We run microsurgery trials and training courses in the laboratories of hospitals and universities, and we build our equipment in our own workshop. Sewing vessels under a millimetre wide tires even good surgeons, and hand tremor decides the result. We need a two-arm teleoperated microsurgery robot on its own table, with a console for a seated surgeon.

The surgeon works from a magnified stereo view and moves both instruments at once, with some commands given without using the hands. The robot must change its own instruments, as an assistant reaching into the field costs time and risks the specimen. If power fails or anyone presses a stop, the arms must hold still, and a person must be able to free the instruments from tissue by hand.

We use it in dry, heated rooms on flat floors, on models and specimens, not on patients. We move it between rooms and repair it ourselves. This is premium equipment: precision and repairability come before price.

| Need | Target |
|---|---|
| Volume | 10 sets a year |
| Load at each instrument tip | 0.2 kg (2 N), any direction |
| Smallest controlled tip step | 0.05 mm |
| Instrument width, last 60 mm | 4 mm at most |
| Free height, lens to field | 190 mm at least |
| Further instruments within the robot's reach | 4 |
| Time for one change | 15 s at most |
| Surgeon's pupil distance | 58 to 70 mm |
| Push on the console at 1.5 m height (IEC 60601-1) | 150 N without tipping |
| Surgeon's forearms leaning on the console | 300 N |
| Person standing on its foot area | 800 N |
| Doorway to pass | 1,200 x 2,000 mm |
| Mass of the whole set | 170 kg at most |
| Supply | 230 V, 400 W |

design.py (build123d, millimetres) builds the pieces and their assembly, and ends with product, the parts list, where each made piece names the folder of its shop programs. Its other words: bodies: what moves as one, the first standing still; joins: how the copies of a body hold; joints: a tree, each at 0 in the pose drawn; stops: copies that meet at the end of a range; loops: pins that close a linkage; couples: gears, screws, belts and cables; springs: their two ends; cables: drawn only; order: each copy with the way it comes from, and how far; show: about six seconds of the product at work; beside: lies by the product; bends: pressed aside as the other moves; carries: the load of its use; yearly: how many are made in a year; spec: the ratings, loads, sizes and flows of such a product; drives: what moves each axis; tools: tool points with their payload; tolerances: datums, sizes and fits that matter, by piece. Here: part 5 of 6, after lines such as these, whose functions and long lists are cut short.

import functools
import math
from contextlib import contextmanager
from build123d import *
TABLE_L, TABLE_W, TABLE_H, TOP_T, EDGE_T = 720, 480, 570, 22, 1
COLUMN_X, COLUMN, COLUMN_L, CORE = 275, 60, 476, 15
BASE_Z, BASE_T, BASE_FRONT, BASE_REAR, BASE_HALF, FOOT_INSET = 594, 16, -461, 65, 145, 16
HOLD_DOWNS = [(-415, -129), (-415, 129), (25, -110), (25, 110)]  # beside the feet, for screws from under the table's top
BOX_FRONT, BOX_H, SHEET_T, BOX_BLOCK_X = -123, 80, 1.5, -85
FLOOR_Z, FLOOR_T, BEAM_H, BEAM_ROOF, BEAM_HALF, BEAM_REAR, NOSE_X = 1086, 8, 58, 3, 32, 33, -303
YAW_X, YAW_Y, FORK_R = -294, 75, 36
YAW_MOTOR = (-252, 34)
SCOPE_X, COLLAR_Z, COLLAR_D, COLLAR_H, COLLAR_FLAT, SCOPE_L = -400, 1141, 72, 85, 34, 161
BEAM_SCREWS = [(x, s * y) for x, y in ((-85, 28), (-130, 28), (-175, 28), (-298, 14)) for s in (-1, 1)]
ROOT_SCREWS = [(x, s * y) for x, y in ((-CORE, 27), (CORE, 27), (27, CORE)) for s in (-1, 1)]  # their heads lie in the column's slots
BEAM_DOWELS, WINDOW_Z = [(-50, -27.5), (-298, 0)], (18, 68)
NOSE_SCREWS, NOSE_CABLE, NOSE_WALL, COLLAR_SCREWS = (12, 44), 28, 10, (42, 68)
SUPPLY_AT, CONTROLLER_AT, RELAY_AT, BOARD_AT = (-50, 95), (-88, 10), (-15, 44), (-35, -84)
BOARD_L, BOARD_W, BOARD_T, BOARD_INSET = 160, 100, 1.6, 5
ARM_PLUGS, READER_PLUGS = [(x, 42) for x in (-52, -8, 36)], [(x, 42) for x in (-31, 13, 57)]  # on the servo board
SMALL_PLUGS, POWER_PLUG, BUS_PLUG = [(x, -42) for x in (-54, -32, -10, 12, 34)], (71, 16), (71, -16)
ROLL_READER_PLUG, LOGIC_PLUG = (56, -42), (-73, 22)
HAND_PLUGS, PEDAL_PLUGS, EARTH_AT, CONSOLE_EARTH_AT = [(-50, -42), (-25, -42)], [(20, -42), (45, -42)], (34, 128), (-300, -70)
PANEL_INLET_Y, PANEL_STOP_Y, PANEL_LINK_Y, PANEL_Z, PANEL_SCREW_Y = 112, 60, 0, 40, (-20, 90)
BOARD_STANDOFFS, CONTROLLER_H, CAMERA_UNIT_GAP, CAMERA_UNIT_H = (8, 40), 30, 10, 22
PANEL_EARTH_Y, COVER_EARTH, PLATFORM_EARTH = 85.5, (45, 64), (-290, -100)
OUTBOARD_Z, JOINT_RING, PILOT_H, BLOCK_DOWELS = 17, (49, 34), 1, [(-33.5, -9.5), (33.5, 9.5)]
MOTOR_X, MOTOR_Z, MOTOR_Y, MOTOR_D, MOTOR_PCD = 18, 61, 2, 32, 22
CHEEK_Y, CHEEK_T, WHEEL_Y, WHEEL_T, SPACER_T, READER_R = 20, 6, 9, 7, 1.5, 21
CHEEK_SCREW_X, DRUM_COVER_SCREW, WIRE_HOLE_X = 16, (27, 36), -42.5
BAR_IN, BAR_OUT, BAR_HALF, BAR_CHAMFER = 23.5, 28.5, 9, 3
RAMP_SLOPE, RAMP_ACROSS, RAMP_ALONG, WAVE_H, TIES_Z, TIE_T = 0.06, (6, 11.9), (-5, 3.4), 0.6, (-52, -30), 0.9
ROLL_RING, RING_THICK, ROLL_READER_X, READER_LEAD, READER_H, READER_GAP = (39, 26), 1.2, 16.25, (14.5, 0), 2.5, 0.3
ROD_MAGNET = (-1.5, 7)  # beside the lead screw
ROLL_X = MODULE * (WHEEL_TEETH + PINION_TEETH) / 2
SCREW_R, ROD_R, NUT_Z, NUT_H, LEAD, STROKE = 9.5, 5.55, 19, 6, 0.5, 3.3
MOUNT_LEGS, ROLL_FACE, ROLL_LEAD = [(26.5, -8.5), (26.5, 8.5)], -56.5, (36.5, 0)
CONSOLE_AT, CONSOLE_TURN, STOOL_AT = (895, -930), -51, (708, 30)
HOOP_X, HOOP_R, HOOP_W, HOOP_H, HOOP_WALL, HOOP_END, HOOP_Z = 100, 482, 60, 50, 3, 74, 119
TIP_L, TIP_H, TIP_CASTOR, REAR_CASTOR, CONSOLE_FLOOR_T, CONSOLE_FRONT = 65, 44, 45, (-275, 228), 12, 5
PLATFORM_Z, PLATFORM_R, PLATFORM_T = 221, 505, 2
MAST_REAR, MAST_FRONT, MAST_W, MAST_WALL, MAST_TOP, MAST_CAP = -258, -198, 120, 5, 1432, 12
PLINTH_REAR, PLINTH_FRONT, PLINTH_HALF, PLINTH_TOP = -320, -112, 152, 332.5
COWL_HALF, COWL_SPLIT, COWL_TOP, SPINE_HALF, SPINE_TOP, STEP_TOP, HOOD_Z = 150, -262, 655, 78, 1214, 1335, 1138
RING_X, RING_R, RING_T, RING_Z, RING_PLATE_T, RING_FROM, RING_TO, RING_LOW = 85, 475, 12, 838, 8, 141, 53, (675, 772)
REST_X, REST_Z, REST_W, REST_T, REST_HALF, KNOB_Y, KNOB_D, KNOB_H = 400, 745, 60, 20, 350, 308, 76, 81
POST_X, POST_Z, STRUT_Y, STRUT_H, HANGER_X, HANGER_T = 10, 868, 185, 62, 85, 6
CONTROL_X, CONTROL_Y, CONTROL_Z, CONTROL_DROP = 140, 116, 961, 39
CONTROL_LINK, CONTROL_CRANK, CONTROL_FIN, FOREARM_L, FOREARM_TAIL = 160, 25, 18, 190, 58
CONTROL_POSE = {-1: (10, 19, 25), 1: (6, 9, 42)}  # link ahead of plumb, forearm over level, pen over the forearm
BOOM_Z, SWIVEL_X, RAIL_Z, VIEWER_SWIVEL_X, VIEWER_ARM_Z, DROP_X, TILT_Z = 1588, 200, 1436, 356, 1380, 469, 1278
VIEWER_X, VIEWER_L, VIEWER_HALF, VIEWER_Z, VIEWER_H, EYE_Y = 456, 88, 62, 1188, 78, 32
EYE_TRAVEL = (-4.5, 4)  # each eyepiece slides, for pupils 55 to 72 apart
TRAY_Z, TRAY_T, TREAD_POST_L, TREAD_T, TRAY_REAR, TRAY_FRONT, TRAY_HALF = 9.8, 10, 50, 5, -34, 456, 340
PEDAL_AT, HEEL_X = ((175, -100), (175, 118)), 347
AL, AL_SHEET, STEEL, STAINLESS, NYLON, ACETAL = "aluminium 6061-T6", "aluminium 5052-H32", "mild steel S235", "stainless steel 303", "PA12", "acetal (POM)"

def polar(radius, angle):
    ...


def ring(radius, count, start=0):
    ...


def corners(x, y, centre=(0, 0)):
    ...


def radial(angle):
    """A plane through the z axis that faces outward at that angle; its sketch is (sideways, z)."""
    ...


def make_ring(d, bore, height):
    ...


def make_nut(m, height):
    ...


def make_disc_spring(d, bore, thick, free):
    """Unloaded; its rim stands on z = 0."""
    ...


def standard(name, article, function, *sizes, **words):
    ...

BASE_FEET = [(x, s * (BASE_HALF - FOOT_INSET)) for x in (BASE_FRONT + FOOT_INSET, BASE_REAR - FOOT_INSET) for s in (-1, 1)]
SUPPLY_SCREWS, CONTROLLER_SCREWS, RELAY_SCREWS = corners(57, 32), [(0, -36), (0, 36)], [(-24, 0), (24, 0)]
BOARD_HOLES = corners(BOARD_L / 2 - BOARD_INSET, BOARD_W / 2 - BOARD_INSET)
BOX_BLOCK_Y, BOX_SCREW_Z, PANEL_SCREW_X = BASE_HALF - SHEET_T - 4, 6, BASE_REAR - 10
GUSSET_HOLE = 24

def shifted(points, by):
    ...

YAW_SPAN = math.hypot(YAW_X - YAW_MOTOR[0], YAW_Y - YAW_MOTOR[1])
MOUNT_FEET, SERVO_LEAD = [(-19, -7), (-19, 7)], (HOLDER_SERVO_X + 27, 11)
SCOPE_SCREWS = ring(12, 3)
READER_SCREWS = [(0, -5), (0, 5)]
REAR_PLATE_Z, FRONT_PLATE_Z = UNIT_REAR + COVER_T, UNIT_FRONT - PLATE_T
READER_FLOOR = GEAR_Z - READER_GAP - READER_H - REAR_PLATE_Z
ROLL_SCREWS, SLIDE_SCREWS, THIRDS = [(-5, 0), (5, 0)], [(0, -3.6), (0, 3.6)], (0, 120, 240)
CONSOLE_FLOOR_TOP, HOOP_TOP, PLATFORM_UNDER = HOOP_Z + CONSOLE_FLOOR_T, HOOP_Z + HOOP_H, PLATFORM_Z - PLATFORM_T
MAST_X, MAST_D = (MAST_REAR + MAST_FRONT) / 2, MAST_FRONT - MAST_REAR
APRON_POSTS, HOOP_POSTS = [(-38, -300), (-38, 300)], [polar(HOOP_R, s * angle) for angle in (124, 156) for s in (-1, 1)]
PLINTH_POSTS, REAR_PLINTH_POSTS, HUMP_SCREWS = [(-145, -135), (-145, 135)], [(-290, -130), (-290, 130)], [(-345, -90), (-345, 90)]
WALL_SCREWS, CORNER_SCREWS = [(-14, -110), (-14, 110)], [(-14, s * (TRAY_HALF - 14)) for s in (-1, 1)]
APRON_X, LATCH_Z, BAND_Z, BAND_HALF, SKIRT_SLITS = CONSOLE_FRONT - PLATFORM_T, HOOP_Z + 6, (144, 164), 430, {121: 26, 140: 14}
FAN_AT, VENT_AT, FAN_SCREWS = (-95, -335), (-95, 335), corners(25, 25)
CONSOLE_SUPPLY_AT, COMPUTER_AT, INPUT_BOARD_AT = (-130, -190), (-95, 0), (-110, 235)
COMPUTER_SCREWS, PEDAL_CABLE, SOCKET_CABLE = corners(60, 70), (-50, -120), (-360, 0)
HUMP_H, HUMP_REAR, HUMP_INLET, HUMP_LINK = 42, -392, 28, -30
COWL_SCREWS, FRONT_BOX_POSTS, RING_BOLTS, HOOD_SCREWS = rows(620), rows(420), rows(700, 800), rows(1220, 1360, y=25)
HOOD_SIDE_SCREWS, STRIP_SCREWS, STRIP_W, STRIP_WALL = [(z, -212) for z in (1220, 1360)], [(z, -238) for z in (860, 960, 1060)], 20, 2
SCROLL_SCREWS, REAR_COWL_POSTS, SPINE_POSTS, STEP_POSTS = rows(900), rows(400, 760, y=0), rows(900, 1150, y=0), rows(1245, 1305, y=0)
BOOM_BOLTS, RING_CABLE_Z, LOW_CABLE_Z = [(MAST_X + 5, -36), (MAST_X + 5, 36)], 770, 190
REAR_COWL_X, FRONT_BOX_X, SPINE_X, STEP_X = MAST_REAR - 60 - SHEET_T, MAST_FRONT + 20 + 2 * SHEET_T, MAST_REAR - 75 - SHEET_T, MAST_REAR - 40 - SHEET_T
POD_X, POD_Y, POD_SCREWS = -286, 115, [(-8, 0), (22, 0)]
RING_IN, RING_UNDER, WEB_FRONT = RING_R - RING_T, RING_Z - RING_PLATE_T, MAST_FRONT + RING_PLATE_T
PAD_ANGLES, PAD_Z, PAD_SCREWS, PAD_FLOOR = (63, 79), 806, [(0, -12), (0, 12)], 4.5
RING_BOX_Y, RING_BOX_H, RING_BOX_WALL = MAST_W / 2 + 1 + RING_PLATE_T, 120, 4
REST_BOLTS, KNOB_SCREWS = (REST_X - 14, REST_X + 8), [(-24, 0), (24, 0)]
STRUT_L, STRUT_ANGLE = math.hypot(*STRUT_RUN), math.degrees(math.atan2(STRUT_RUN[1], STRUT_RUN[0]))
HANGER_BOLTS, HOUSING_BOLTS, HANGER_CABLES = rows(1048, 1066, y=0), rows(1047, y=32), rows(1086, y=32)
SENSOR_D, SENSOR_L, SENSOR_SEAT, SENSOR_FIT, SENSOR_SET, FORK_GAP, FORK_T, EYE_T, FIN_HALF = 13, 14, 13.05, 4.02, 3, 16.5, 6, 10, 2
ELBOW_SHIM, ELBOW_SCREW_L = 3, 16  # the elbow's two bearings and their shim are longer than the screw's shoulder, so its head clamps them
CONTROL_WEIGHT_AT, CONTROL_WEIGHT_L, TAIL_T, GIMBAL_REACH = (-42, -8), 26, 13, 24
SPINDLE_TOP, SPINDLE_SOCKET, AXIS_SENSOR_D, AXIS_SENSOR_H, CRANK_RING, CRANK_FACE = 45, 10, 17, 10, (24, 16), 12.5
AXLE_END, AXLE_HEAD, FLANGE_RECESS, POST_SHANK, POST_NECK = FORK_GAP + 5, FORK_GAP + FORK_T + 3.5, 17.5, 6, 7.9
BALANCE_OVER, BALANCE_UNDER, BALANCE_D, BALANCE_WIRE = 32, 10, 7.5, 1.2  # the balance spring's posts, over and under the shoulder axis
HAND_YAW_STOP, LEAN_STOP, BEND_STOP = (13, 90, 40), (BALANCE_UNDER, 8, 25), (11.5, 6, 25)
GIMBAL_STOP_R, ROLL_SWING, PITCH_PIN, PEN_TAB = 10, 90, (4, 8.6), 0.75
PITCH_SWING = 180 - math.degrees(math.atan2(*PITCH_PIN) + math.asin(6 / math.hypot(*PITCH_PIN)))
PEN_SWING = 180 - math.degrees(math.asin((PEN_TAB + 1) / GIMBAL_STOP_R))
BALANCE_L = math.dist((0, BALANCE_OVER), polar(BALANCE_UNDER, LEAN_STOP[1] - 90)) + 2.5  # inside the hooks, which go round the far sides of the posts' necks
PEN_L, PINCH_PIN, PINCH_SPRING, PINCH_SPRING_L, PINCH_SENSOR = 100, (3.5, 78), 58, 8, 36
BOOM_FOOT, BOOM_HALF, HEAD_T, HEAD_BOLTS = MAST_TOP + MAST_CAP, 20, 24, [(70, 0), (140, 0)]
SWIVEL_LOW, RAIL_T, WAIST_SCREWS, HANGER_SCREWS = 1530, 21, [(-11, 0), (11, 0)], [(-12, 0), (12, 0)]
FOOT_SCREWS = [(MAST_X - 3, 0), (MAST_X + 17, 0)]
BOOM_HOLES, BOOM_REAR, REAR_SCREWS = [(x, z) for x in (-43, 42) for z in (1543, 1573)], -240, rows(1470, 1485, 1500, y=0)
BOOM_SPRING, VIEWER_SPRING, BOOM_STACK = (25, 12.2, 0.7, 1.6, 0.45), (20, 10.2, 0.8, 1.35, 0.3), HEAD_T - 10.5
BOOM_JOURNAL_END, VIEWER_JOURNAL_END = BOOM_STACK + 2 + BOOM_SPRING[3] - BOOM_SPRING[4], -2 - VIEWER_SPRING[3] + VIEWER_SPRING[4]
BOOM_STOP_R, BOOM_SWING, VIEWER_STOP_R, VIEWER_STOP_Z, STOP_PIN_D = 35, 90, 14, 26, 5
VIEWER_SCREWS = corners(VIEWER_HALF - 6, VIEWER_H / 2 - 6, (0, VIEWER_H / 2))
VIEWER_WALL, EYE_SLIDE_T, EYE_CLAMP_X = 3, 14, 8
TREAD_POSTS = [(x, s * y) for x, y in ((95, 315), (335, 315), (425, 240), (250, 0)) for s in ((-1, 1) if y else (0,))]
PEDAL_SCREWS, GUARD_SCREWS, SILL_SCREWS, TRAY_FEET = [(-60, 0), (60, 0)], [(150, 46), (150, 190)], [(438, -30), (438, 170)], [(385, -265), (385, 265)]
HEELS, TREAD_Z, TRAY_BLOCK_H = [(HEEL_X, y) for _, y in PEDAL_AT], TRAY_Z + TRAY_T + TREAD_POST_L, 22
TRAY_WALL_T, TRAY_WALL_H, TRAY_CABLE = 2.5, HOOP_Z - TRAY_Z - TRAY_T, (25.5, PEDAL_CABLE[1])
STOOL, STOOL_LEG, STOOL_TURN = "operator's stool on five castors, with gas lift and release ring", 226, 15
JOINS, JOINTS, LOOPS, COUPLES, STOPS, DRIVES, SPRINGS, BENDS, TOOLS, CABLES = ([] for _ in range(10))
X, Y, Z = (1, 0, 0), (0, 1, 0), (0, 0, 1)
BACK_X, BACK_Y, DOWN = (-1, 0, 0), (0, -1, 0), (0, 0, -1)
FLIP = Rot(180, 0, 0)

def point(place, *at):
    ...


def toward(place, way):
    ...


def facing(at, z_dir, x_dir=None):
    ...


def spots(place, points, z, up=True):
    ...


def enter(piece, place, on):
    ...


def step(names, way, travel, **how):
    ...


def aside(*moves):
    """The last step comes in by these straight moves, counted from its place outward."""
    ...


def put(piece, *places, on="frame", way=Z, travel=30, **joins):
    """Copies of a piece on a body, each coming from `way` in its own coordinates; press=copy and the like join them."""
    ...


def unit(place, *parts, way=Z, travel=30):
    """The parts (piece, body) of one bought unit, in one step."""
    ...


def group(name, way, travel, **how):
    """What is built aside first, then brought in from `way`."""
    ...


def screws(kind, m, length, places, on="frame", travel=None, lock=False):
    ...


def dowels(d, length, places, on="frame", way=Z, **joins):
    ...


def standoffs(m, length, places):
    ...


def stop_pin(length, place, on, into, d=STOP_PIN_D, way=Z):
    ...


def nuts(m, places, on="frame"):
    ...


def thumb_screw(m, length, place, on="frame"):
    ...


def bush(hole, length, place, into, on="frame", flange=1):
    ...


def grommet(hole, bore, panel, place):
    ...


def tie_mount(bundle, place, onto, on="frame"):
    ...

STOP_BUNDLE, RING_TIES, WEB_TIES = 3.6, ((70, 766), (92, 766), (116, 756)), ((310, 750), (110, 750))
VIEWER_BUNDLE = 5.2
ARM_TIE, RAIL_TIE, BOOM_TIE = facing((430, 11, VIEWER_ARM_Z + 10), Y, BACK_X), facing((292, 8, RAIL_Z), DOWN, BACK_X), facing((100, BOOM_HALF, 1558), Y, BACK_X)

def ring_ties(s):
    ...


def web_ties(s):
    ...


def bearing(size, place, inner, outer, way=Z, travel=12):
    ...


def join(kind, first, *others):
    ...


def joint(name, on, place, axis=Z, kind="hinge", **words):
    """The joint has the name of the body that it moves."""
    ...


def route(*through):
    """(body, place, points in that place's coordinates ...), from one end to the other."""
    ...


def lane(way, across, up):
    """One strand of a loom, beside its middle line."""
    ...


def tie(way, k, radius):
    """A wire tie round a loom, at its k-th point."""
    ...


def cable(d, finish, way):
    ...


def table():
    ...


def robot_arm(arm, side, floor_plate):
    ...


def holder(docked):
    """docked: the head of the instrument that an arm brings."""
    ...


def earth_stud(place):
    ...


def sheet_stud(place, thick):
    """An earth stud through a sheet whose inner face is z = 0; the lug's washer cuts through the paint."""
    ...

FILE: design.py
def electronics(base):
    top = base * Pos(0, 0, BASE_T)
    for piece, at, pattern in (("Power supply", SUPPLY_AT, SUPPLY_SCREWS), ("Controller", CONTROLLER_AT, CONTROLLER_SCREWS), ("Safety relay", RELAY_AT, RELAY_SCREWS)):
        put(piece, top * Pos(*at), travel=10)
        screws("cap", 3, 12, spots(base, shifted(pattern, at), 8, False))
    stack = top * Pos(*CONTROLLER_AT, CONTROLLER_H)
    standoffs(3, CAMERA_UNIT_GAP, spots(stack, CONTROLLER_SCREWS, 0))
    put("Camera unit", stack * Pos(0, 0, CAMERA_UNIT_GAP), travel=10)
    screws("cap", 3, 8, spots(stack, CONTROLLER_SCREWS, CAMERA_UNIT_GAP + 3), travel=30)
    earth_stud(top * Pos(*EARTH_AT) * Rot(0, 0, -90))
    boards, z = top * Pos(*BOARD_AT), 0
    for length in BOARD_STANDOFFS:
        standoffs(3, length, spots(boards, BOARD_HOLES, z))
        put("Servo board", boards * Pos(0, 0, z + length), travel=10)
        z += length + BOARD_T
    screws("button", 3, 6, spots(boards, BOARD_HOLES, z), travel=25)
    for s in (-1, 1):
        put("Cover block", top * Pos(BOX_BLOCK_X, s * BOX_BLOCK_Y), travel=10)
        screws("cap", 3, 16, spots(base, [(BOX_BLOCK_X + 7, s * BOX_BLOCK_Y)], 8, False))
    panel = top * facing((BASE_REAR, 0, 0), BACK_X, Z)
    with group("rear panel", X, 60):
        plate = put("Rear panel", panel)
        sheet_stud(panel * Pos(PANEL_Z, PANEL_EARTH_Y, SHEET_T) * Rot(0, 0, 180), SHEET_T)
        put("Mains inlet", panel * Pos(PANEL_Z, PANEL_INLET_Y) * FLIP, snap=plate)
        put("Stop button", panel * Pos(PANEL_Z, PANEL_STOP_Y) * FLIP, travel=50)
        put("Stop button nut", panel * Pos(PANEL_Z, PANEL_STOP_Y, SHEET_T), travel=45)
        put("Link socket", panel * Pos(PANEL_Z, PANEL_LINK_Y) * FLIP, travel=15)
        put("Socket nut", panel * Pos(PANEL_Z, PANEL_LINK_Y, SHEET_T), travel=10)
    screws("button", 3, 6, spots(top, [(PANEL_SCREW_X, y) for y in PANEL_SCREW_Y], SHEET_T))
    with group("box cover", BACK_X, 200):
        put("Box cover", top * Pos(0, 0, BOX_H) * FLIP)
        sheet_stud(top * facing((COVER_EARTH[0], BASE_HALF - SHEET_T, COVER_EARTH[1]), BACK_Y, DOWN), SHEET_T)
    screws("button", 3, 6, [top * facing((BOX_BLOCK_X, s * BASE_HALF, BOX_SCREW_Z), (0, s, 0)) for s in (-1, 1)])


def robot(top):
    base, floor = Pos(COLUMN_X, 0, BASE_Z), Pos(COLUMN_X, 0, FLOOR_Z)
    with group("robot", Z, 50):
        put("Base plate", base)
        feet = []
        for k, place in enumerate(spots(base, BASE_FEET, TABLE_H - BASE_Z), 1):
            with group(f"base foot {k}", DOWN, 20):
                feet.append(put("Base foot", place))
                put(standard("Thin nut M8", "ISO4035 M8", make_nut, 8, 4), place * Pos(0, 0, BASE_Z - TABLE_H - 4), travel=20)  # locks the foot
        put("Column", base * Pos(0, 0, BASE_T))
        screws("cap", 8, 25, spots(base, corners(CORE, CORE), 8.5, False))
        nuts = [floor * facing((2 - COLUMN / 2, s * CORE, -GUSSET_HOLE), BACK_X, DOWN) for s in (-1, 1)]
        put("Slot nut", *nuts, way=BACK_X, travel=45)
        plate = put("Beam floor", floor)
        bush(18, FLOOR_T, floor * Pos(0, 0, FLOOR_T), plate)
        bush(7, FLOOR_T, floor * Pos(*SERVO_LEAD, FLOOR_T), plate)
        dowels(3, 12, spots(floor, BEAM_DOWELS, 1), press=plate)
        screws("cap", 8, 25, spots(floor, corners(CORE, CORE), FLOOR_T))
        put("Gusset", floor * Pos(-COLUMN / 2, 0), way=BACK_X)
        screws("cap", 6, 12, [nut * Pos(0, 0, 7) for nut in nuts] + spots(floor, [(-COLUMN / 2 - GUSSET_HOLE, s * CORE) for s in (-1, 1)], -5, False))
        arms = {arm: robot_arm(arm, side, plate) for arm, side in (("right", -1), ("left", 1))}
        holder({arm: parts.pop("head") for arm, parts in arms.items()}["right"])
        beam = floor * Pos(0, 0, FLOOR_T)
        with group("beam", Z, 60):
            bush(7, NOSE_WALL, beam * facing((NOSE_X + NOSE_WALL, 0, NOSE_CABLE), X), put("Beam", beam))
        for x, y in ROOT_SCREWS:
            screws("cap", 4, 16, spots(floor, [(x, y)], 0, False))
            aside([0, 0, -18], [40, 0, 0] if x > CORE else [0, math.copysign(40, y), 0])
        for x, y in BEAM_SCREWS:
            screws("cap", 3, 12, spots(floor, [(x, y)], 3.2, False))
            aside([0, 0, -18], [-80, 0, 0] if x < YAW_X else [0, math.copysign(80, y), 0])
        put("Microscope bracket", beam * Pos(NOSE_X, 0), way=BACK_X)
        screws("cap", 5, 30, [beam * facing((NOSE_X - 22, 0, z), BACK_X) for z in NOSE_SCREWS])
        collar = Pos(COLUMN_X + SCOPE_X, 0, COLLAR_Z)
        with group("microscope", BACK_X, 30):
            put("Microscope collar", collar)
            unit(collar, ("Microscope", "frame"), ("Microscope objective", "frame"), way=DOWN, travel=80)
            screws("button", 4, 10, spots(collar, SCOPE_SCREWS, COLLAR_H - 4.5))
        screws("cap", 4, 20, [collar * facing((COLLAR_FLAT + 14, 0, z), X) for z in COLLAR_SCREWS])
        electronics(base)
    for foot in feet:
        join("rests", foot, top)
    under = TABLE_H - TOP_T - BASE_Z
    put(standard("Large washer M6", "large steel washer 6.4 x 18 x 1.6", make_ring, 18, 6.4, 1.6, material="steel", finish="zinc steel", grams=2.8), *spots(base, HOLD_DOWNS, under, False), travel=20)
    screws("cap", 6, 55, spots(base, HOLD_DOWNS, under - 1.6, False))
    return arms


def washer(d, bore, thick, place, on, way=Z, travel=20):
    return put(standard(f"Friction washer {bore:g}x{d:g}", f"acetal thrust washer {bore:g} x {d:g} x {thick:g}", make_ring, d, bore, thick, material=ACETAL, finish="white plastic", grams=round(0.0011 * thick * (d * d - bore * bore), 2)), place, on=on, way=way, travel=travel)


def sprung_washers(spring, series, d, bore, place, on):
    """A friction washer on z = 0, then a steel one, and the disc spring, which is drawn into that as far as it is pressed."""
    outer, inner, thick, free, pressed = spring
    friction = washer(d, bore, 1, place, on)
    put(standard(f"Thrust washer {bore:g}x{d:g}", f"hardened steel thrust washer {bore:g} x {d:g} x 1", make_ring, d, bore, 1, material="steel", finish="steel", grams=round(0.0062 * (d * d - bore * bore), 1)), place * Pos(0, 0, 1), on=on, travel=15)
    words = dict(material="spring steel 51CrV4", finish="blackened steel", grams=round(0.0062 * thick * (outer**2 - inner**2), 1), flexible=True)
    put(standard(f"Disc spring {outer:g}", f"disc spring DIN 2093 {series}, {outer:g} x {inner:g} x {thick:g}", make_disc_spring, outer, inner, thick, free, **words), place * Pos(0, 0, 2 - pressed), on=on, travel=15)
    return friction


def control_arm(hand, side, c, housing):
    yaw, shoulder, crank, rod, elbow, roll, pitch, pen, pinch = (f"{hand} {name}" for name in ("yaw", "shoulder", "crank", "rod", "elbow", "roll", "pitch", "pen", "pinch"))
    lean, rise, tilt = CONTROL_POSE[side]
    a = c * Pos(CONTROL_X, side * CONTROL_Y, CONTROL_Z)
    hang, ahead = Vector(math.sin(math.radians(lean)), 0, -math.cos(math.radians(lean))), Vector(math.cos(math.radians(rise)), 0, math.sin(math.radians(rise)))
    block_place = a * Pos(hang * CONTROL_LINK) * Rot(0, -rise, 0)
    forearm = block_place * facing((0, 0, -CONTROL_FIN), X, (0, side, 0))
    sensors = []

    def swings(name, on, place, axis, low, high, pins, **words):
        """A joint that the hand moves between two hard stops; pins: what meets at the low end, and at the high."""
        joint(name, on, place, axis, range=[round(low, 1), round(high, 1)], holds_by="hand", **words)
        STOPS.extend({"joint": name, "at": round(at, 1), "between": pair} for at, pair in zip((low, high), pins))

    def sensor(place, flat, on, moves, holder_copy, way=Z):
        """The flat of its shaft faces that way."""
        body, shaft = unit(facing(place.position, toward(place, Z), flat), ("Joint encoder body", on), ("Joint encoder shaft", moves), way=way, travel=22)
        join("glue", body, holder_copy)
        sensors.append(place)
        return shaft

    def set_screw(place, z, way, on):
        screws("set", 2, 3, [place * facing(Vector(way) * 4.5 + Vector(0, 0, z), way)], on, 8, lock=True)

    def eye(piece, at, way, s, on, **joins):
        place = a * facing(at + Vector(0, s * (FIN_HALF + 0.5), 0), (0, s, 0), hang * way)
        return put(piece, place, on=on, way=BACK_X, travel=16, **joins), place

    def pivot(eye_copy, place, on, inner):
        join("press", eye_copy, bearing("684", place, inner, on, way=DOWN)[1])

    def spacer(d, bore, length, place, on, way=Z, travel=20):
        put(standard(f"Spacer {d:g}x{length:g}", f"stainless spacer tube {d:g} x {bore:g}, cut to {length:g}", make_ring, d, bore, length, material="stainless steel 304", finish="stainless steel", grams=round(0.0062 * (d * d - bore * bore) * length, 1)), place, on=on, way=way, travel=travel)

    barrel, axle_place, crank_place = a * Pos(0, 0, CONTROL_DROP), a * facing((0, 0, 0), Y, hang), a * facing((0, 0, 0), Y, ahead)
    join("press", housing, bearing("688", barrel * Pos(0, 0, SPINDLE_TOP - 5), yaw, "frame", travel=35)[1])
    spacer(10, 8.2, SPINDLE_TOP - 10, barrel * Pos(0, 0, 5), yaw, DOWN, 45)
    join("press", housing, bearing("688", barrel, yaw, "frame", way=DOWN)[1])
    with group(hand, None, None, path=[[0, 0, -SPINDLE_TOP - 5], [100 * v for v in toward(c, X)], [0, 0, 400]]):
        block_copy = put("Elbow block", block_place, on=elbow)
        arm = put("Forearm tube", forearm * Pos(0, 0, -FOREARM_TAIL), on=elbow, travel=100, glue=block_copy)
        put("Tail weight", forearm * Pos(0, 0, -FOREARM_TAIL), on=elbow, way=DOWN, travel=15, glue=arm)
        for name, s, start, depth, top_piece, inner in ((shoulder, -1, Vector(), 14.5, "Link hub", None), (rod, 1, ahead * CONTROL_CRANK, 8.5, "Link eye", crank)):
            if inner:
                with group(crank, toward(a, Y), 20):
                    lever = put("Control crank", crank_place, on=crank)
                    join("press", lever, bearing("686", crank_place * Pos(0, 0, -FIN_HALF), shoulder, crank, way=DOWN)[1])
                    spacer(8, 6.1, CRANK_FACE + PILOT_H + FIN_HALF - 10, crank_place * Pos(0, 0, 5 - FIN_HALF), shoulder)
                    join("press", lever, bearing("686", crank_place * Pos(0, 0, CRANK_FACE + PILOT_H - 5), shoulder, crank)[1])
                    put("Crank encoder ring", crank_place * Pos(0, 0, CRANK_FACE), on=crank, travel=5, glue=lever)
            with group(name, toward(a, (0, s, 0)), 10):
                shank = put("Link tube" if s < 0 else "Rod tube", a * facing(start + hang * depth + Vector(0, s * (FIN_HALF + 0.5 + EYE_T / 2), 0), hang), on=name)
                top, top_place = eye(top_piece, start, 1, s, name, glue=shank)
                low, low_place = eye("Link eye" if inner else "Elbow eye", start + hang * CONTROL_LINK, -1, s, name, glue=shank)
                if inner:
                    pivot(low, low_place, name, elbow)
                    pivot(top, top_place, name, inner)
                else:
                    hub, bend_pin = top, stop_pin(12, top_place * Pos(BEND_STOP[0], 0, -4), name, top, 3, DOWN)
                    join("press", low, bearing("F684", low_place * Pos(0, 0, 4) * FLIP, elbow, name)[1])
                    # The shim is picked so that the two bearings run back to back without play
                    put(standard("Elbow shim", f"steel shim ring 4.1 x 5.5 x {ELBOW_SHIM:g}, in steps of 0.01", make_ring, 5.5, 4.1, ELBOW_SHIM, material="steel", finish="steel", grams=0.2), low_place * Pos(0, 0, 4), on=elbow, travel=10)
                    join("press", low, bearing("F684", low_place * Pos(0, 0, 4 + ELBOW_SHIM), elbow, name)[1])
            screw, head = ("Pivot screw", 4) if inner else ("Elbow screw", 8 + ELBOW_SHIM)
            put(screw, low_place * Pos(0, 0, head), on=elbow, travel=16)
        put("Pivot screw", top_place * Pos(0, 0, 4), on=crank, travel=16)
        spacer(8, 6.1, FORK_GAP - CRANK_FACE - PILOT_H, axle_place * Pos(0, 0, CRANK_FACE + PILOT_H), shoulder)
        with group(hand + " fork", Z, 40):
            fork = put("Control fork", a, on=yaw)
            put("Control spindle", barrel, on=yaw, travel=15, press=fork)
            dowels(2, 14, [barrel * facing((-7, 0, -0.5 - SPINDLE_SOCKET / 2), X)], yaw, press=fork)
            yaw_pin = stop_pin(12, barrel * Pos(*polar(*HAND_YAW_STOP[:2]), -9), yaw, fork, 3)
            for s in (-1, 1):
                join("press", fork, bearing("F686", a * facing((0, s * FORK_GAP, 0), (0, s, 0)), shoulder, yaw)[1])
            reader = a * facing((0, FORK_GAP, sum(CRANK_RING) / 4), Y, Z)
            put("Encoder reader", reader, on=yaw, way=DOWN, travel=5)
            screws("flat", 2, 8, spots(reader, READER_SCREWS, FORK_T), yaw)
            put("Spring post", a * facing((0, -AXLE_HEAD, BALANCE_OVER), BACK_Y), on=yaw, travel=10, press=fork)
        with group(hand + " axle", toward(a, BACK_Y), 50):
            axle = put("Control axle", axle_place, on=shoulder)
            post = put("Spring post", axle_place * Pos(BALANCE_UNDER, 0, -AXLE_HEAD) * FLIP, on=shoulder, travel=10, press=axle)
        dowels(2, 12, [axle_place * facing((0, 6, -FIN_HALF - 0.5 - EYE_T / 2), BACK_Y)], shoulder, press=hub)
        put("Magnet screw", axle_place * Pos(0, 0, AXLE_END), on=shoulder, travel=10)
        put("Axis encoder", axle_place * Pos(0, 0, AXLE_END - 1), on=yaw, travel=8, glue=fork)
        over, under = (Vector(0, -AXLE_HEAD - 0.6 - POST_NECK / 2, 0) + at for at in (Vector(0, 0, BALANCE_OVER), hang * BALANCE_UNDER))
        pull = a * facing((over + under) / 2, under - over) * Pos(0, 0, -BALANCE_L / 2)
        SPRINGS.append({"copy": put("Balance spring", pull, on=yaw, way=toward(pull.inverse() * a, X), travel=15), "from": [yaw, point(pull, 0, 0, 0)], "to": [shoulder, point(pull, 0, 0, BALANCE_L)]})
        weights = crank_place * Pos(*CONTROL_WEIGHT_AT)
        with group(hand + " weight", toward(a, Y), 12):
            put("Control weight", weights * Pos(0, 0, FIN_HALF), on=crank)
            screws("set", 4, 16, [weights * Pos(0, 0, -8) * FLIP], crank, lock=True)
        put("Control weight", weights * Pos(0, 0, -FIN_HALF) * FLIP, on=crank, travel=10)
        face = forearm * Pos(0, 0, FOREARM_L - GIMBAL_REACH)
        cup = put("Gimbal cup", face, on=elbow, travel=16, glue=arm)
        sensor(face, toward(face, BACK_X), elbow, roll, cup)
        with group(roll, toward(face, Z), 8):
            outer = put("Outer gimbal", face * Pos(0, 0, 0.5), on=roll)
            roll_pin = stop_pin(10, face * Pos(GIMBAL_STOP_R, 0, -3.5), roll, outer, 2, DOWN)
            pitch_pins = [stop_pin(8, face * facing((16.5, s * PITCH_PIN[0], GIMBAL_REACH - PITCH_PIN[1]), X), roll, outer, 2) for s in (-1, 1)]
        swings(roll, elbow, face, Z, -ROLL_SWING, ROLL_SWING, [[roll_pin, cup]] * 2)
        set_screw(face, 0.5 + SENSOR_SET, BACK_X, roll)
        centre = forearm * Pos(0, 0, FOREARM_L)
        aim = Vector(0, side * math.sin(math.radians(tilt)), math.cos(math.radians(tilt)))
        face = centre * facing((20, 0, 0), BACK_X, aim)
        with group(hand + " grip", toward(centre, Z), 30):
            inner = put("Inner gimbal", face * Pos(0, 0, 0.5), on=pitch)
            set_screw(face, 0.5 + SENSOR_SET, BACK_X, pitch)  # tightened on its shaft with the pen turned clear of the stop pins
            grip = centre * facing(aim * 10, aim, BACK_X)
            pen_pin = stop_pin(8, grip * Pos(-GIMBAL_STOP_R, 0, -4), pitch, inner, 2)
            pen_shaft = sensor(grip, toward(grip, X), pitch, pen, inner)
            grip = grip * Pos(0, 0, 0.5)
            body = put("Pen grip", grip, on=pen, travel=10, glue=pen_shaft)
            put("Pinch sensor", grip * Pos(0, 0, PINCH_SENSOR), on=pen, way=X, travel=10, glue=body)
            spring = put("Pinch spring", grip * facing((-3, 0, PINCH_SPRING), X), on=pen, travel=12)
            with group(pinch, toward(grip, X), 10):
                trigger = put("Pinch lever", grip, on=pinch)
                put("Pinch magnet", grip * facing((7, 0, PINCH_SENSOR), X), on=pinch, way=DOWN, travel=4, glue=trigger)
            dowels(2, 12, [grip * facing((PINCH_PIN[0], -6, PINCH_PIN[1]), Y)], pen, glue=body)
        sensor(face, toward(face, BACK_X), roll, pitch, outer, way=DOWN)
    spacer(10, 4.2, 1, barrel * Pos(0, 0, SPINDLE_TOP), yaw, travel=30)
    put("Magnet screw", barrel * Pos(0, 0, SPINDLE_TOP + 1), on=yaw, travel=35)
    put("Axis encoder", barrel * Pos(0, 0, SPINDLE_TOP), travel=30, glue=housing)
    leaning, bent = lean - LEAN_STOP[1], rise - lean - BEND_STOP[1]
    swings(yaw, "frame", barrel, DOWN, -HAND_YAW_STOP[2], HAND_YAW_STOP[2], [[yaw_pin, housing]] * 2)
    swings(shoulder, yaw, a, Y, leaning - LEAN_STOP[2], leaning + LEAN_STOP[2], [[post, fork]] * 2)
    swings(elbow, shoulder, block_place, Y, bent - BEND_STOP[2], bent + BEND_STOP[2], [[bend_pin, lever]] * 2)
    swings(pitch, roll, face, Z, -PITCH_SWING - side * tilt, PITCH_SWING - side * tilt, [[pin, inner] for pin in pitch_pins], after={elbow: bent - BEND_STOP[2] + 1})  # with the hand lifted over the wrist pad
    swings(pen, pitch, grip, Z, -PEN_SWING, PEN_SWING, [[pen_pin, body]] * 2)
    joint(crank, yaw, a, Y)
    joint(rod, crank, a * Pos(ahead * CONTROL_CRANK), Y)
    joint(pinch, pen, grip * Pos(PINCH_PIN[0], 0, PINCH_PIN[1]), Y, range=[0, 7])
    LOOPS.append({"between": [rod, elbow], "at": point(block_place, CONTROL_CRANK, 0, 0), "axis": toward(a, Y)})
    SPRINGS.append({"copy": spring, "from": [pen, point(grip, -3, 0, PINCH_SPRING)], "to": [pinch, point(grip, 5, 0, PINCH_SPRING)]})
    STOPS.append({"joint": pinch, "at": 0, "between": [trigger, body]})
    return dict(a=a, side=side, forearm=forearm, hang=hang, grip=grip, sensors=sensors)

def viewer(c):
    boom, arm, head = "boom swivel", "viewer swivel", "viewer tilt"
    with group("boom", Z, 20):
        put("Boom foot", c * Pos(0, 0, BOOM_FOOT))
        tie_mount(VIEWER_BUNDLE, c * BOOM_TIE, put("Boom", c))
        screws("cap", 5, 16, spots(c, [(x, s * 11) for x, _ in FOOT_SCREWS for s in (-1, 1)], BOOM_FOOT + 5.2, False))
        screws("button", 3, 5, [c * facing((BOOM_REAR, y, z), BACK_X) for y, z in REAR_SCREWS])
        boom_head = put("Boom head", c * Pos(0, 0, BOOM_Z))
        screws("cap", 6, 30, spots(c, HEAD_BOLTS, BOOM_Z + HEAD_T - 7))
    screws("cap", 8, 20, spots(c, BOOM_BOLTS, BOOM_FOOT + 10))
    swivel, hanger = c * Pos(SWIVEL_X, 0, BOOM_Z - 1), c * Pos(VIEWER_SWIVEL_X, 0, RAIL_Z)
    eye, ball, shell = c * Pos(VIEWER_SWIVEL_X, 0, VIEWER_ARM_Z), c * Pos(DROP_X, 0, TILT_Z), c * Pos(VIEWER_X, 0, VIEWER_Z)
    with group("viewer rail", DOWN, 25):
        disc = put("Boom swivel", swivel, on=boom)
        boom_pin = stop_pin(16, swivel * Pos(BOOM_STOP_R, 0, -11.5), boom, disc)
        washer(60, 16.2, 1, swivel, boom)
        put("Waist bracket", c * Pos(SWIVEL_X, 0), on=boom, way=DOWN)
        rail = put("Viewer rail", c * Pos(0, 0, RAIL_Z), on=boom, way=DOWN)
        screws("cap", 5, 90, spots(c, shifted(WAIST_SCREWS, (SWIVEL_X, 0)), RAIL_Z + 14, False), boom, 110)
        journal = put("Viewer hanger", hanger, on=boom, way=DOWN)
        hanger_pin = stop_pin(16, eye * facing((-3, 0, VIEWER_STOP_Z), BACK_X), boom, journal)
        screws("cap", 4, 20, spots(hanger, HANGER_SCREWS, RAIL_T - 9), boom, 30)
        dowels(3, 60, [c * facing((x, -30, RAIL_Z + RAIL_T - 3.5), Y) for x in (272, 312)], boom, press=rail)
        tie_mount(VIEWER_BUNDLE, c * RAIL_TIE, rail, boom)
    boom_washer, top = sprung_washers(BOOM_SPRING, "C", 28, 16.2, swivel * Pos(0, 0, BOOM_STACK), boom), swivel * Pos(0, 0, BOOM_JOURNAL_END)
    put(standard("Large washer M8", "large steel washer 8.4 x 24 x 2", make_ring, 24, 8.4, 2, material="steel", finish="zinc steel", grams=6), top, on=boom, travel=12)
    screws("button", 8, 16, [top * Pos(0, 0, 2)], boom, 25, lock=True)
    washer(20, 10.2, 1, eye * Pos(0, 0, 20), boom, DOWN, 25)
    with group("viewer", DOWN, 25):
        lever = put("Viewer arm", eye, on=arm)
        arm_pin = stop_pin(20, eye * Pos(VIEWER_STOP_R, 0, 10), arm, lever)
        tie_mount(VIEWER_BUNDLE, c * ARM_TIE, lever, arm)
        mount = unit(ball, ("Ball mount socket", arm), ("Ball mount ball", head), way=DOWN, travel=12)
        housing = put("Viewer housing", shell, on=head, way=DOWN, travel=12)
        put(standard("Large washer M6", "large steel washer 6.4 x 18 x 1.6", make_ring, 18, 6.4, 1.6, material="steel", finish="zinc steel", grams=2.8), ball * Pos(0, 0, -15) * FLIP, on=head)
        aside([0, 0, -12], [100 * v for v in toward(c, X)])
        nuts(6, [ball * Pos(0, 0, -16.6) * FLIP], head)
        aside([0, 0, -12], [100 * v for v in toward(c, X)])
        face = shell * Pos(VIEWER_L - 3, 0)
        eyes = {"left eyepiece": -1, "right eyepiece": 1}
        with group("viewer face", toward(c, X), 70):
            plate, cells = put("Viewer face", face, on=head), {}
            for name, s in eyes.items():
                cells[name] = unit(face * facing((3, s * EYE_Y, VIEWER_H / 2), X), ("Eyepiece", name), ("Eyepiece lens", name), travel=60)[0]
                with group(name + " slide", toward(c, BACK_X), 60):
                    slide = put("Eyepiece slide", face * Pos(0, s * EYE_Y), on=name, glue=cells[name])
                    put("Insert M3", face * Pos(-EYE_CLAMP_X, s * EYE_Y, VIEWER_WALL) * FLIP, on=name, travel=6, press=slide)
        screws("tapping", 2.9, 9.5, [face * facing((3, y, z), X) for y, z in VIEWER_SCREWS], head)
        for name, s in eyes.items():
            clamp = thumb_screw(3, 10, face * Pos(-EYE_CLAMP_X, s * EYE_Y) * FLIP, name)
            joint(name, head, face * Pos(0, s * EYE_Y, VIEWER_H / 2), (0, s, 0), "slide", range=list(EYE_TRAVEL), holds_by=[clamp, housing])
            STOPS.extend({"joint": name, "at": at, "between": [cells[name], plate]} for at in EYE_TRAVEL)
    arm_washer, end = sprung_washers(VIEWER_SPRING, "B", 20, 10.2, eye * FLIP, boom), eye * Pos(0, 0, VIEWER_JOURNAL_END) * FLIP
    put(standard("Large washer M5", "large steel washer 5.3 x 15 x 1.2", make_ring, 15, 5.3, 1.2, material="steel", finish="zinc steel", grams=1.4), end, on=boom, travel=12)
    screws("button", 5, 12, [end * Pos(0, 0, 1.2)], boom, lock=True)
    for name, on, place, swing, friction, pins in ((boom, "frame", swivel, BOOM_SWING + 0.8, [boom_washer, boom_head], [boom_pin, boom_head]), (arm, boom, eye, 159, [arm_washer, lever], [arm_pin, hanger_pin])):
        joint(name, on, place, range=[-swing, swing], holds_by=friction)
        STOPS.extend({"joint": name, "at": s * swing, "between": pins} for s in (-1, 1))
    joint(head, arm, ball, Y, range=[-88, 95], holds_by=mount)


def foot_controller(c):
    floor, tread = c * Pos(0, 0, TRAY_Z), c * Pos(0, 0, TREAD_Z)
    with group("foot controller", toward(c, X), 120):
        plate = put("Pedal tray", floor)
        put("Ball castor", *spots(floor, TRAY_FEET, 0), way=DOWN, travel=22, glue=plate)
        wall, flange = floor * facing((CONSOLE_FRONT, 0, TRAY_T), BACK_X, Z), TRAY_T + TRAY_WALL_T
        put("Tray wall", wall, way=X)
        grommet(12, 8, 3, wall * Pos(*TRAY_CABLE) * FLIP)
        screws("button", 5, 8, spots(floor, WALL_SCREWS, flange))
        put("Tray block", *spots(floor, CORNER_SCREWS, flange), way=BACK_X)
        screws("cap", 5, 25, spots(floor, CORNER_SCREWS, flange + TRAY_BLOCK_H - 5.5), travel=32)
        standoffs(4, TREAD_POST_L, spots(floor, TREAD_POSTS, TRAY_T))
        with group("tread", Z, 20):
            put("Tread plate", tread)
            for name, at in zip(("left pedal", "right pedal"), PEDAL_AT):
                place = tread * Pos(*at, TREAD_T)
                pair = unit(place, ("Pedal base", "frame"), ("Pedal treadle", name))
                screws("button", 4, 10, spots(tread, shifted(PEDAL_SCREWS, at), 0, False))
                joint(name, "frame", place * Pos(0, 0, 13), Y, range=[-5, 5], holds_by=pair)  # the unit's own springs centre it
            put("Heel disc", *spots(tread, HEELS, TREAD_T))
            screws("button", 3, 12, spots(tread, HEELS, 0, False))
            put("Toe guard", tread * Pos(0, 0, TREAD_T), travel=50)
            put("Front sill", tread * Pos(0, 0, TREAD_T))
            screws("tapping", 4.2, 16, spots(tread, GUARD_SCREWS + SILL_SCREWS, 0, False))
        screws("flat", 4, 12, spots(tread, TREAD_POSTS, TREAD_T))
    screws("button", 5, 12, spots(c, WALL_SCREWS + CORNER_SCREWS, HOOP_Z - TRAY_WALL_T, False))


def console():
    c = Pos(*CONSOLE_AT) * Rot(0, 0, CONSOLE_TURN)
    hoop_place, ring_place, floor_place = c * Pos(HOOP_X, 0, HOOP_Z), c * Pos(RING_X, 0), c * Pos(0, 0, CONSOLE_FLOOR_TOP)
    on_face = lambda x, way, points: [c * facing((x, y, z), way) for y, z in points]
    with group("console", Z, 100):
        hoop = put("Base hoop", hoop_place)
        floor = put("Console floor", c * Pos(0, 0, HOOP_Z), travel=70, weld=hoop)
        tips = [hoop_place * Rot(0, 0, s * HOOP_END) * Pos(HOOP_R, 0) * Rot(0, 0, -90 * s) for s in (-1, 1)]
        put("Hoop tip", *tips, way=X, weld=hoop)
        mast = put("Mast", c * Pos(MAST_X, 0), weld=floor)
        put("Mast cap", c * Pos(MAST_X, 0, MAST_TOP), weld=mast)
        bush(18, MAST_WALL, on_face(MAST_FRONT, X, [(0, LOW_CABLE_Z)])[0], mast)
        bush(16, CONSOLE_FLOOR_T, floor_place * Pos(*PEDAL_CABLE), floor)
        for x, y in [point(c.inverse() * tip, TIP_CASTOR, 0, 0)[:2] for tip in tips] + [(REAR_CASTOR[0], s * REAR_CASTOR[1]) for s in (-1, 1)]:
            place = c * Pos(x, y)
            step([enter("Castor fork", place, "frame")] + [enter("Castor wheel", place * facing((28, 0, 50), (0, s, 0)), "frame") for s in (-1, 1)], list(DOWN), 15)
        for piece, at, pattern in (("Power supply", CONSOLE_SUPPLY_AT, SUPPLY_SCREWS), ("Computer", COMPUTER_AT, COMPUTER_SCREWS)):
            put(piece, floor_place * Pos(*at))
            screws("cap", 3, 16, spots(c, shifted(pattern, at), HOOP_Z, False))
        put("Fan", floor_place * Pos(*FAN_AT) * Rot(0, 0, 180))
        screws("tapping", 5.5, 19, spots(c, shifted(FAN_SCREWS, FAN_AT), HOOP_Z, False))
        earth_stud(floor_place * Pos(*CONSOLE_EARTH_AT) * Rot(0, 0, 150))
        board = floor_place * Pos(*INPUT_BOARD_AT)
        standoffs(3, 8, spots(board, BOARD_HOLES, 0))
        put("Input board", board * Pos(0, 0, 8))
        screws("button", 3, 6, spots(board, BOARD_HOLES, 8 + BOARD_T))
        standoffs(4, PLATFORM_UNDER - PLATFORM_T - CONSOLE_FLOOR_TOP, spots(floor_place, APRON_POSTS, 0))
        standoffs(4, PLATFORM_UNDER - HOOP_TOP, spots(hoop_place, HOOP_POSTS, HOOP_H))
        top = c * Pos(0, 0, PLATFORM_Z)
        with group("platform", Z, MAST_TOP):
            platform = put("Platform", top * Pos(0, 0, -PLATFORM_T))
            put("Platform skirt", c * Pos(HOOP_X, 0, HOOP_TOP), way=DOWN, travel=100, weld=platform)
            grommet(40, 32, PLATFORM_T, top * Pos(*SOCKET_CABLE))
            sheet_stud(top * Pos(*PLATFORM_EARTH, -PLATFORM_T) * FLIP * Rot(0, 0, 180), PLATFORM_T)
            with group("socket hump", Z, 20):
                hump = put("Socket hump", top)
                put("Mains inlet", top * facing((HUMP_REAR, HUMP_INLET, 20), BACK_X, Y), snap=hump)
                put("Link socket", top * facing((HUMP_REAR, HUMP_LINK, 20), BACK_X), travel=15)
                put("Socket nut", top * facing((HUMP_REAR + SHEET_T, HUMP_LINK, 20), X), travel=10)
            screws("tapping", 4.2, 13, spots(top, HUMP_SCREWS, -PLATFORM_T, False))
            standoffs(4, PLINTH_TOP - SHEET_T - PLATFORM_Z, spots(top, PLINTH_POSTS + REAR_PLINTH_POSTS, 0))
            nuts(4, spots(top, PLINTH_POSTS + REAR_PLINTH_POSTS, -PLATFORM_T, False))
        screws("button", 4, 8, spots(top, shifted(HOOP_POSTS, (HOOP_X, 0)), 0))
        put("Plinth", c * Pos(0, 0, PLINTH_TOP) * FLIP, way=X, travel=160)
        put("Rear plinth", c * Pos(0, 0, PLINTH_TOP) * FLIP, way=DOWN, travel=120)
        screws("button", 4, 8, spots(c, REAR_PLINTH_POSTS, PLINTH_TOP))

        with group("ring", Z, 800):
            web = put("Ring web", c * facing((MAST_FRONT, 0, 0), X, Y))
            plate = put("Ring plate", c * Pos(0, 0, RING_UNDER), weld=web)
            post, side_arms = put("Post", c, way=X), {}
            for s, side in ((1, "Right"), (-1, "Left")):
                box_place = c * facing((MAST_X, s * RING_BOX_Y, RING_UNDER - RING_BOX_H / 2), (0, s, 0), X)
                bulkhead = put("Ring bulkhead", box_place * Pos(0, 0, -RING_PLATE_T), way=BACK_X, travel=150, weld=[plate, web])
                box = put("Ring box", box_place, way=BACK_X, travel=150, weld=[plate, web, bulkhead])
                arm = side_arms[s] = put(side + " side arm", ring_place, way=(0, s, 0), travel=60, weld=[plate, web, box])
                put(side + " rest bracket", c, way=X, weld=arm)
                put("Strut", c * facing((WEB_FRONT, s * STRUT_Y, 0), (*polar(1, -90 - s * STRUT_ANGLE), 0), (*polar(1, -s * STRUT_ANGLE), 0)), way=(0, -1, 0), travel=200, weld=[web, post])
        screws("cap", 5, 14, on_face(WEB_FRONT, X, RING_BOLTS), lock=True)
        bush(18, RING_PLATE_T + MAST_WALL, on_face(WEB_FRONT, X, [(0, RING_CABLE_Z)])[0], web)
        for s in (-1, 1):
            pad = ring_place * Pos(0, 0, PAD_Z) * (Pos() if s > 0 else FLIP)
            put("Arm pad", pad, travel=80)
            for angle in PAD_ANGLES:
                screws("cap", 4, 12, spots(pad * radial(angle).location, PAD_SCREWS, RING_IN - PAD_FLOOR, False), travel=60)
            put("Side pod", c * Pos(POD_X, s * POD_Y, RING_Z))
            screws("tapping", 4.2, 19, spots(c, shifted(POD_SCREWS, (POD_X, s * POD_Y)), RING_UNDER, False))
            for places, onto in ((ring_ties(s), side_arms[s]), (web_ties(s), web)):
                for place in places:
                    tie_mount(STOP_BUNDLE, c * place, onto)

        put("Front cowl", c * facing((MAST_FRONT + SHEET_T, 0, 0), BACK_X, Z), way=DOWN, travel=100)
        screws("button", 4, 8, on_face(MAST_FRONT + SHEET_T, X, COWL_SCREWS))
        for piece, x, way, foot, posts in (("Front box", FRONT_BOX_X, 1, MAST_FRONT + SHEET_T, FRONT_BOX_POSTS), ("Rear cowl", REAR_COWL_X, -1, MAST_REAR, REAR_COWL_POSTS),
                                           ("Spine cover", SPINE_X, -1, MAST_REAR, SPINE_POSTS), ("Step cover", STEP_X, -1, MAST_REAR, STEP_POSTS)):
            standoffs(4, abs(x - foot) - SHEET_T, on_face(foot, (way, 0, 0), posts))
            put(piece, c * facing((x, 0, 0), (-way, 0, 0), Z), way=DOWN, travel=90)
            screws("button", 4, 8, on_face(x, (way, 0, 0), posts))
        screws("button", 4, 8, spots(c, PLINTH_POSTS, PLINTH_TOP))
        on_sides = lambda y, points: [c * facing((x, s * y, z), (0, s, 0)) for s in (-1, 1) for z, x in points]
        put("Side strip", *[c * Pos(STRIP_SCREWS[0][1], s * (MAST_W + STRIP_W) / 2) * Rot(0, 0, 90 - 90 * s) for s in (-1, 1)], way=Y)
        screws("button", 4, 8, on_sides(MAST_W / 2 + STRIP_WALL, STRIP_SCREWS), travel=30)
        standoffs(4, SPINE_HALF - SHEET_T - MAST_W / 2, on_sides(MAST_W / 2, HOOD_SIDE_SCREWS))
        put("Mast hood", c * facing((MAST_FRONT + SHEET_T, 0, 0), BACK_X, Z), way=DOWN, travel=80)
        screws("button", 4, 8, on_face(MAST_FRONT + SHEET_T, X, HOOD_SCREWS) + on_sides(SPINE_HALF, HOOD_SIDE_SCREWS))
        put("Scroll cover", c * Pos(MAST_FRONT, 0, RING_Z), way=X)
        screws("cap", 4, 10, on_face(MAST_FRONT + 5, X, SCROLL_SCREWS), travel=25)

        hanger = put("Hanger plate", c * facing((HANGER_X, 0, 0), X, Y))
        for place in on_face(HANGER_X, BACK_X, HANGER_CABLES):
            bush(12, HANGER_T, place, hanger)
        screws("flat", 5, 16, on_face(HANGER_X + HANGER_T, X, HANGER_BOLTS))
        housing = put("Control housing", c * Pos(CONTROL_X, 0, CONTROL_Z + CONTROL_DROP), way=X)
        screws("cap", 5, 16, on_face(HANGER_X, BACK_X, HOUSING_BOLTS))
        hands = {hand: control_arm(hand, side, c, housing) for hand, side in (("left hand", -1), ("right hand", 1))}

        rest = c * Pos(REST_X, 0, REST_Z)
        with group("wrist rest", toward(c, X), 100):
            bar = put("Rest bar", rest)
            put("Wrist pad", rest * Pos(0, 0, REST_T), glue=bar)
            for s in (-1, 1):
                knob = rest * Pos(0, s * KNOB_Y, REST_T)
                bush(8, REST_T, knob, bar)
                with group(f"knob {s}", Z, 10):
                    put("End knob", knob)
                    put("Console stop button", knob * Pos(0, 0, KNOB_H), travel=50)
                    put("Stop button nut", knob * Pos(0, 0, KNOB_H - 10), way=DOWN, travel=80)
                screws("cap", 4, 30, spots(knob, KNOB_SCREWS, -REST_T, False))
        screws("cap", 6, 20, [c * facing((x, s * (REST_HALF + 9), REST_Z + REST_T / 2), (0, s, 0)) for s in (-1, 1) for x in REST_BOLTS], travel=40)
        viewer(c)
        foot_controller(c)
        with group("apron", None, None, path=[[70 * v for v in toward(c, X)], [0, 0, 150], [600 * v for v in toward(c, X)]]):
            apron = put("Apron", c * Pos(0, 0, PLATFORM_UNDER) * FLIP)
            put("Apron band", c * facing((CONSOLE_FRONT, 0, 0), X, Y), weld=apron)
        screws("button", 4, 10, spots(top, APRON_POSTS, 0))
        thumb_screw(4, 12, on_face(CONSOLE_FRONT, X, [(0, LATCH_Z)])[0])
    stool = c * Pos(*STOOL_AT) * Rot(0, 0, STOOL_TURN)
    parts = [enter("Stool frame", stool, "frame"), enter("Stool seat", stool, "frame")] + [enter("Stool castor", stool * Pos(x, y), "frame") for x, y in ring(STOOL_LEG, 5)]
    step(parts, list(Z), 100)
    return c, hands, parts


ARMS = robot(table())
CONSOLE, HANDS, STOOL_PARTS = console()


# ---------------------------------------------------------------- wiring but for the drive units' looms

WHITE, BLACK, RED, EARTH = "white plastic", "black rubber", "red plastic", "#9acd32 plastic"
BOX = Pos(COLUMN_X, 0, BASE_Z + BASE_T)
BEAM = Pos(COLUMN_X, 0, FLOOR_Z + FLOOR_T)
BOARD_TOPS = {"left": BOARD_STANDOFFS[0] + BOARD_T, "right": sum(BOARD_STANDOFFS) + 2 * BOARD_T}


def down_the_column(y, z):
    """From the beam, through the column's core, and out of its window into the box at that height."""
    return route(("frame", BEAM, (-60, 1.5 * y, 38), (-18, y, 34), (-1, y, 12), (0, y, -20)), ("frame", BOX, (0, y, 440), (0, y, z + 45), (-4, 0.7 * y, z + 12), (-19, 0, z + 1), (-32, 0, z)))


def to_board(arm, plug):
    """From beside the column to a socket on that arm's servo board."""
    x, y, z = BOARD_AT[0] + plug[0], BOARD_AT[1] + plug[1], BOARD_TOPS[arm]
    over = z + 15
    across = [(-47, -24, over), (-47 + 0.25 * (x + 47), -44, over + 1), (-47 + 0.8 * (x + 47), -58 if plug[1] > 0 else y + 14, over + 1)] if abs(x + 47) > 30 or plug[1] < 0 else [(-47, -18, over), (-47 + 0.3 * (x + 47), -33, over)]
    return route(("frame", BOX, *across, (x, y + (1 if len(across) == 2 else 3 if plug[1] < 0 else -3), z + 11), (x, y, z)))


def wire_arm(arm, a, u, side, rear_link, mount):
    yaw, shoulder, elbow, roll, out = arm + " yaw", arm + " shoulder", arm + " elbow", arm + " roll", -side
    turned, beside_bar = lambda *points: [(x, out * y, z) for x, y, z in points], BAR_OUT + 3
    hoop = route((elbow, u, *turned((-2, 2, -88), (-6, 11, -98), (-6, 26, -96), (-2, 32, -80), (0, beside_bar, TIES_Z[0] - 12), (0, beside_bar, TIES_Z[0] - 4))))
    loom = route((elbow, u, *turned((0, beside_bar, TIES_Z[1] + 4), (0.5, beside_bar + 0.5, TIES_Z[1] + 9), (3, 35.5, -12), (4, 38, 2))),
                 (shoulder, rear_link, *[(x, y, out * z) for x, y, z in ((108, -14, 36), (90, -11, 36.5), (75, -2, 32), (65, 8, 20), (58, 8, 7), (47, 3.5, 0), (35, 7.5, 0), (20, 10.5, 0))]),
                 (yaw, a, (-15, 0, 8), (-25, 0, 21), (-39, 0, 30), (WIRE_HOLE_X, 0, 40.5), (-43, -3, 52), (-42.5, -15, 61), (-36, -28, 67), (-21, -31, 71), (-6, -23, 74), (-1, -11, 75.8), (0, -3.5, 79)))
    core = route((yaw, a, (0, 0, 90), (0, 0, 110)), ("frame", BEAM, *[(x, side * y, z) for x, y, z in ((YAW_X, YAW_Y, 12), (YAW_X + 1, 71, 32), (-286, 55, 44), (-281, 30, 45), (-272, 13, 45), (-250, 8, 44), (-190, 7, 42))]))
    trunk, lanes, strands = core + down_the_column(side * 3, 39 - side * 11), iter(ring(2.6, 8) + ring(0.8, 3)), ring(1.25, 5)
    leads = [route((roll, u, (*polar(SCREW_R, angle), -35), (*polar(SCREW_R - 1, angle), -42), (*polar(2.5, angle), -55), (*polar(1.5, angle), -64)), (elbow, u, (*polar(1.5, angle), -76))) + lane(hoop, *strand) for angle, strand in zip(THIRDS, strands)]
    leads.append(route((elbow, u, (ROLL_X + 8, 0, -48), (ROLL_X + 11, 0, -55), (*ROLL_LEAD, -64), (*ROLL_LEAD, -76), (28, out * 1, -85), (12, out * 2, -86))) + lane(hoop, *strands[3])[1:])
    leads.append(route((elbow, u, (*READER_LEAD, REAR_PLATE_Z + READER_FLOOR), (*READER_LEAD, -76), (10, out * 1, -83))) + lane(hoop, *strands[4]))
    for lead, strand, (d, finish), plug in zip(leads, strands, [(1.5, WHITE)] * 3 + [(1.5, BLACK), (1, WHITE)], SMALL_PLUGS[:4] + [ROLL_READER_PLUG]):
        cable(d, finish, lead)
        cable(d, finish, lane(loom, *strand) + lane(trunk, *next(lanes)) + to_board(arm, plug))
    for angle in THIRDS:  # each rod's sensor plugs into its motor's encoder, and shares that lead
        cable(0.8, BLACK, route((roll, u * Rot(0, 0, angle), (SCREW_R + ROD_MAGNET[0] - 2, ROD_MAGNET[1], 12.8), (3.5, 5, 14), (1.5, 2, 13.5), (1, 1.3, 9), (1.2, 1, -30), (1.8, 1, -37), (4.2, 0.8, -39.6), (6.3, 0.5, -38), (6.6, 0.5, -35))))
    for way, k in ((hoop, 2), (loom, 3), (loom, 5), (loom, 7)):
        cable(0.9, WHITE, tie(way, k, 2.9 if k == 7 else 2.45))
    (on, before), (_, middle), (_, after) = loom[6:9]
    cable(5, BLACK, [(on, middle + (before - middle) * 0.3), (on, middle), (on, middle + (after - middle) * 0.3)])
    for s, plug in zip((-1, 1), ARM_PLUGS):
        cable(2.8, BLACK, route((yaw, a, (6.7 * s, -17 * s, 72.3), (3 * s, -11 * s, 75.4), (2 * s, -3.5 * s, 79))) + lane(trunk, *next(lanes)) + to_board(arm, plug))
    beside = trunk[5:]
    cable(2.8, BLACK, route(("frame", BEAM, (YAW_MOTOR[0] - MOTOR_D / 2, side * YAW_MOTOR[1], 28), (-275, side * 32, 33))) + lane(beside, *next(lanes))[1:] + to_board(arm, ARM_PLUGS[2]))
    for s, plug in zip((-1, 1), READER_PLUGS):
        lead = route((yaw, a, *[(s * x, s * y, z) for x, y, z in ((0, 18.7, 24.5), (-5, 18.5, 31), (-11, 15.5, 36.5), (-10, 12.5, 42), (-2, 11, 47), (2, 10, 56), (1.5, 10, 68), (-1, 6, 76), (-1, 2.5, 81))]))
        cable(1, WHITE, lead + lane(trunk, *next(lanes)) + to_board(arm, plug))
    reader = YAW_SPAN - READER_R
    lead = route(("frame", mount, (reader, side * 8, 12.7), (reader, side * 13, 14), (reader - 1, side * 16, 24)))
    cable(1, WHITE, lead + lane(beside, *next(lanes))[1:] + to_board(arm, READER_PLUGS[2]))
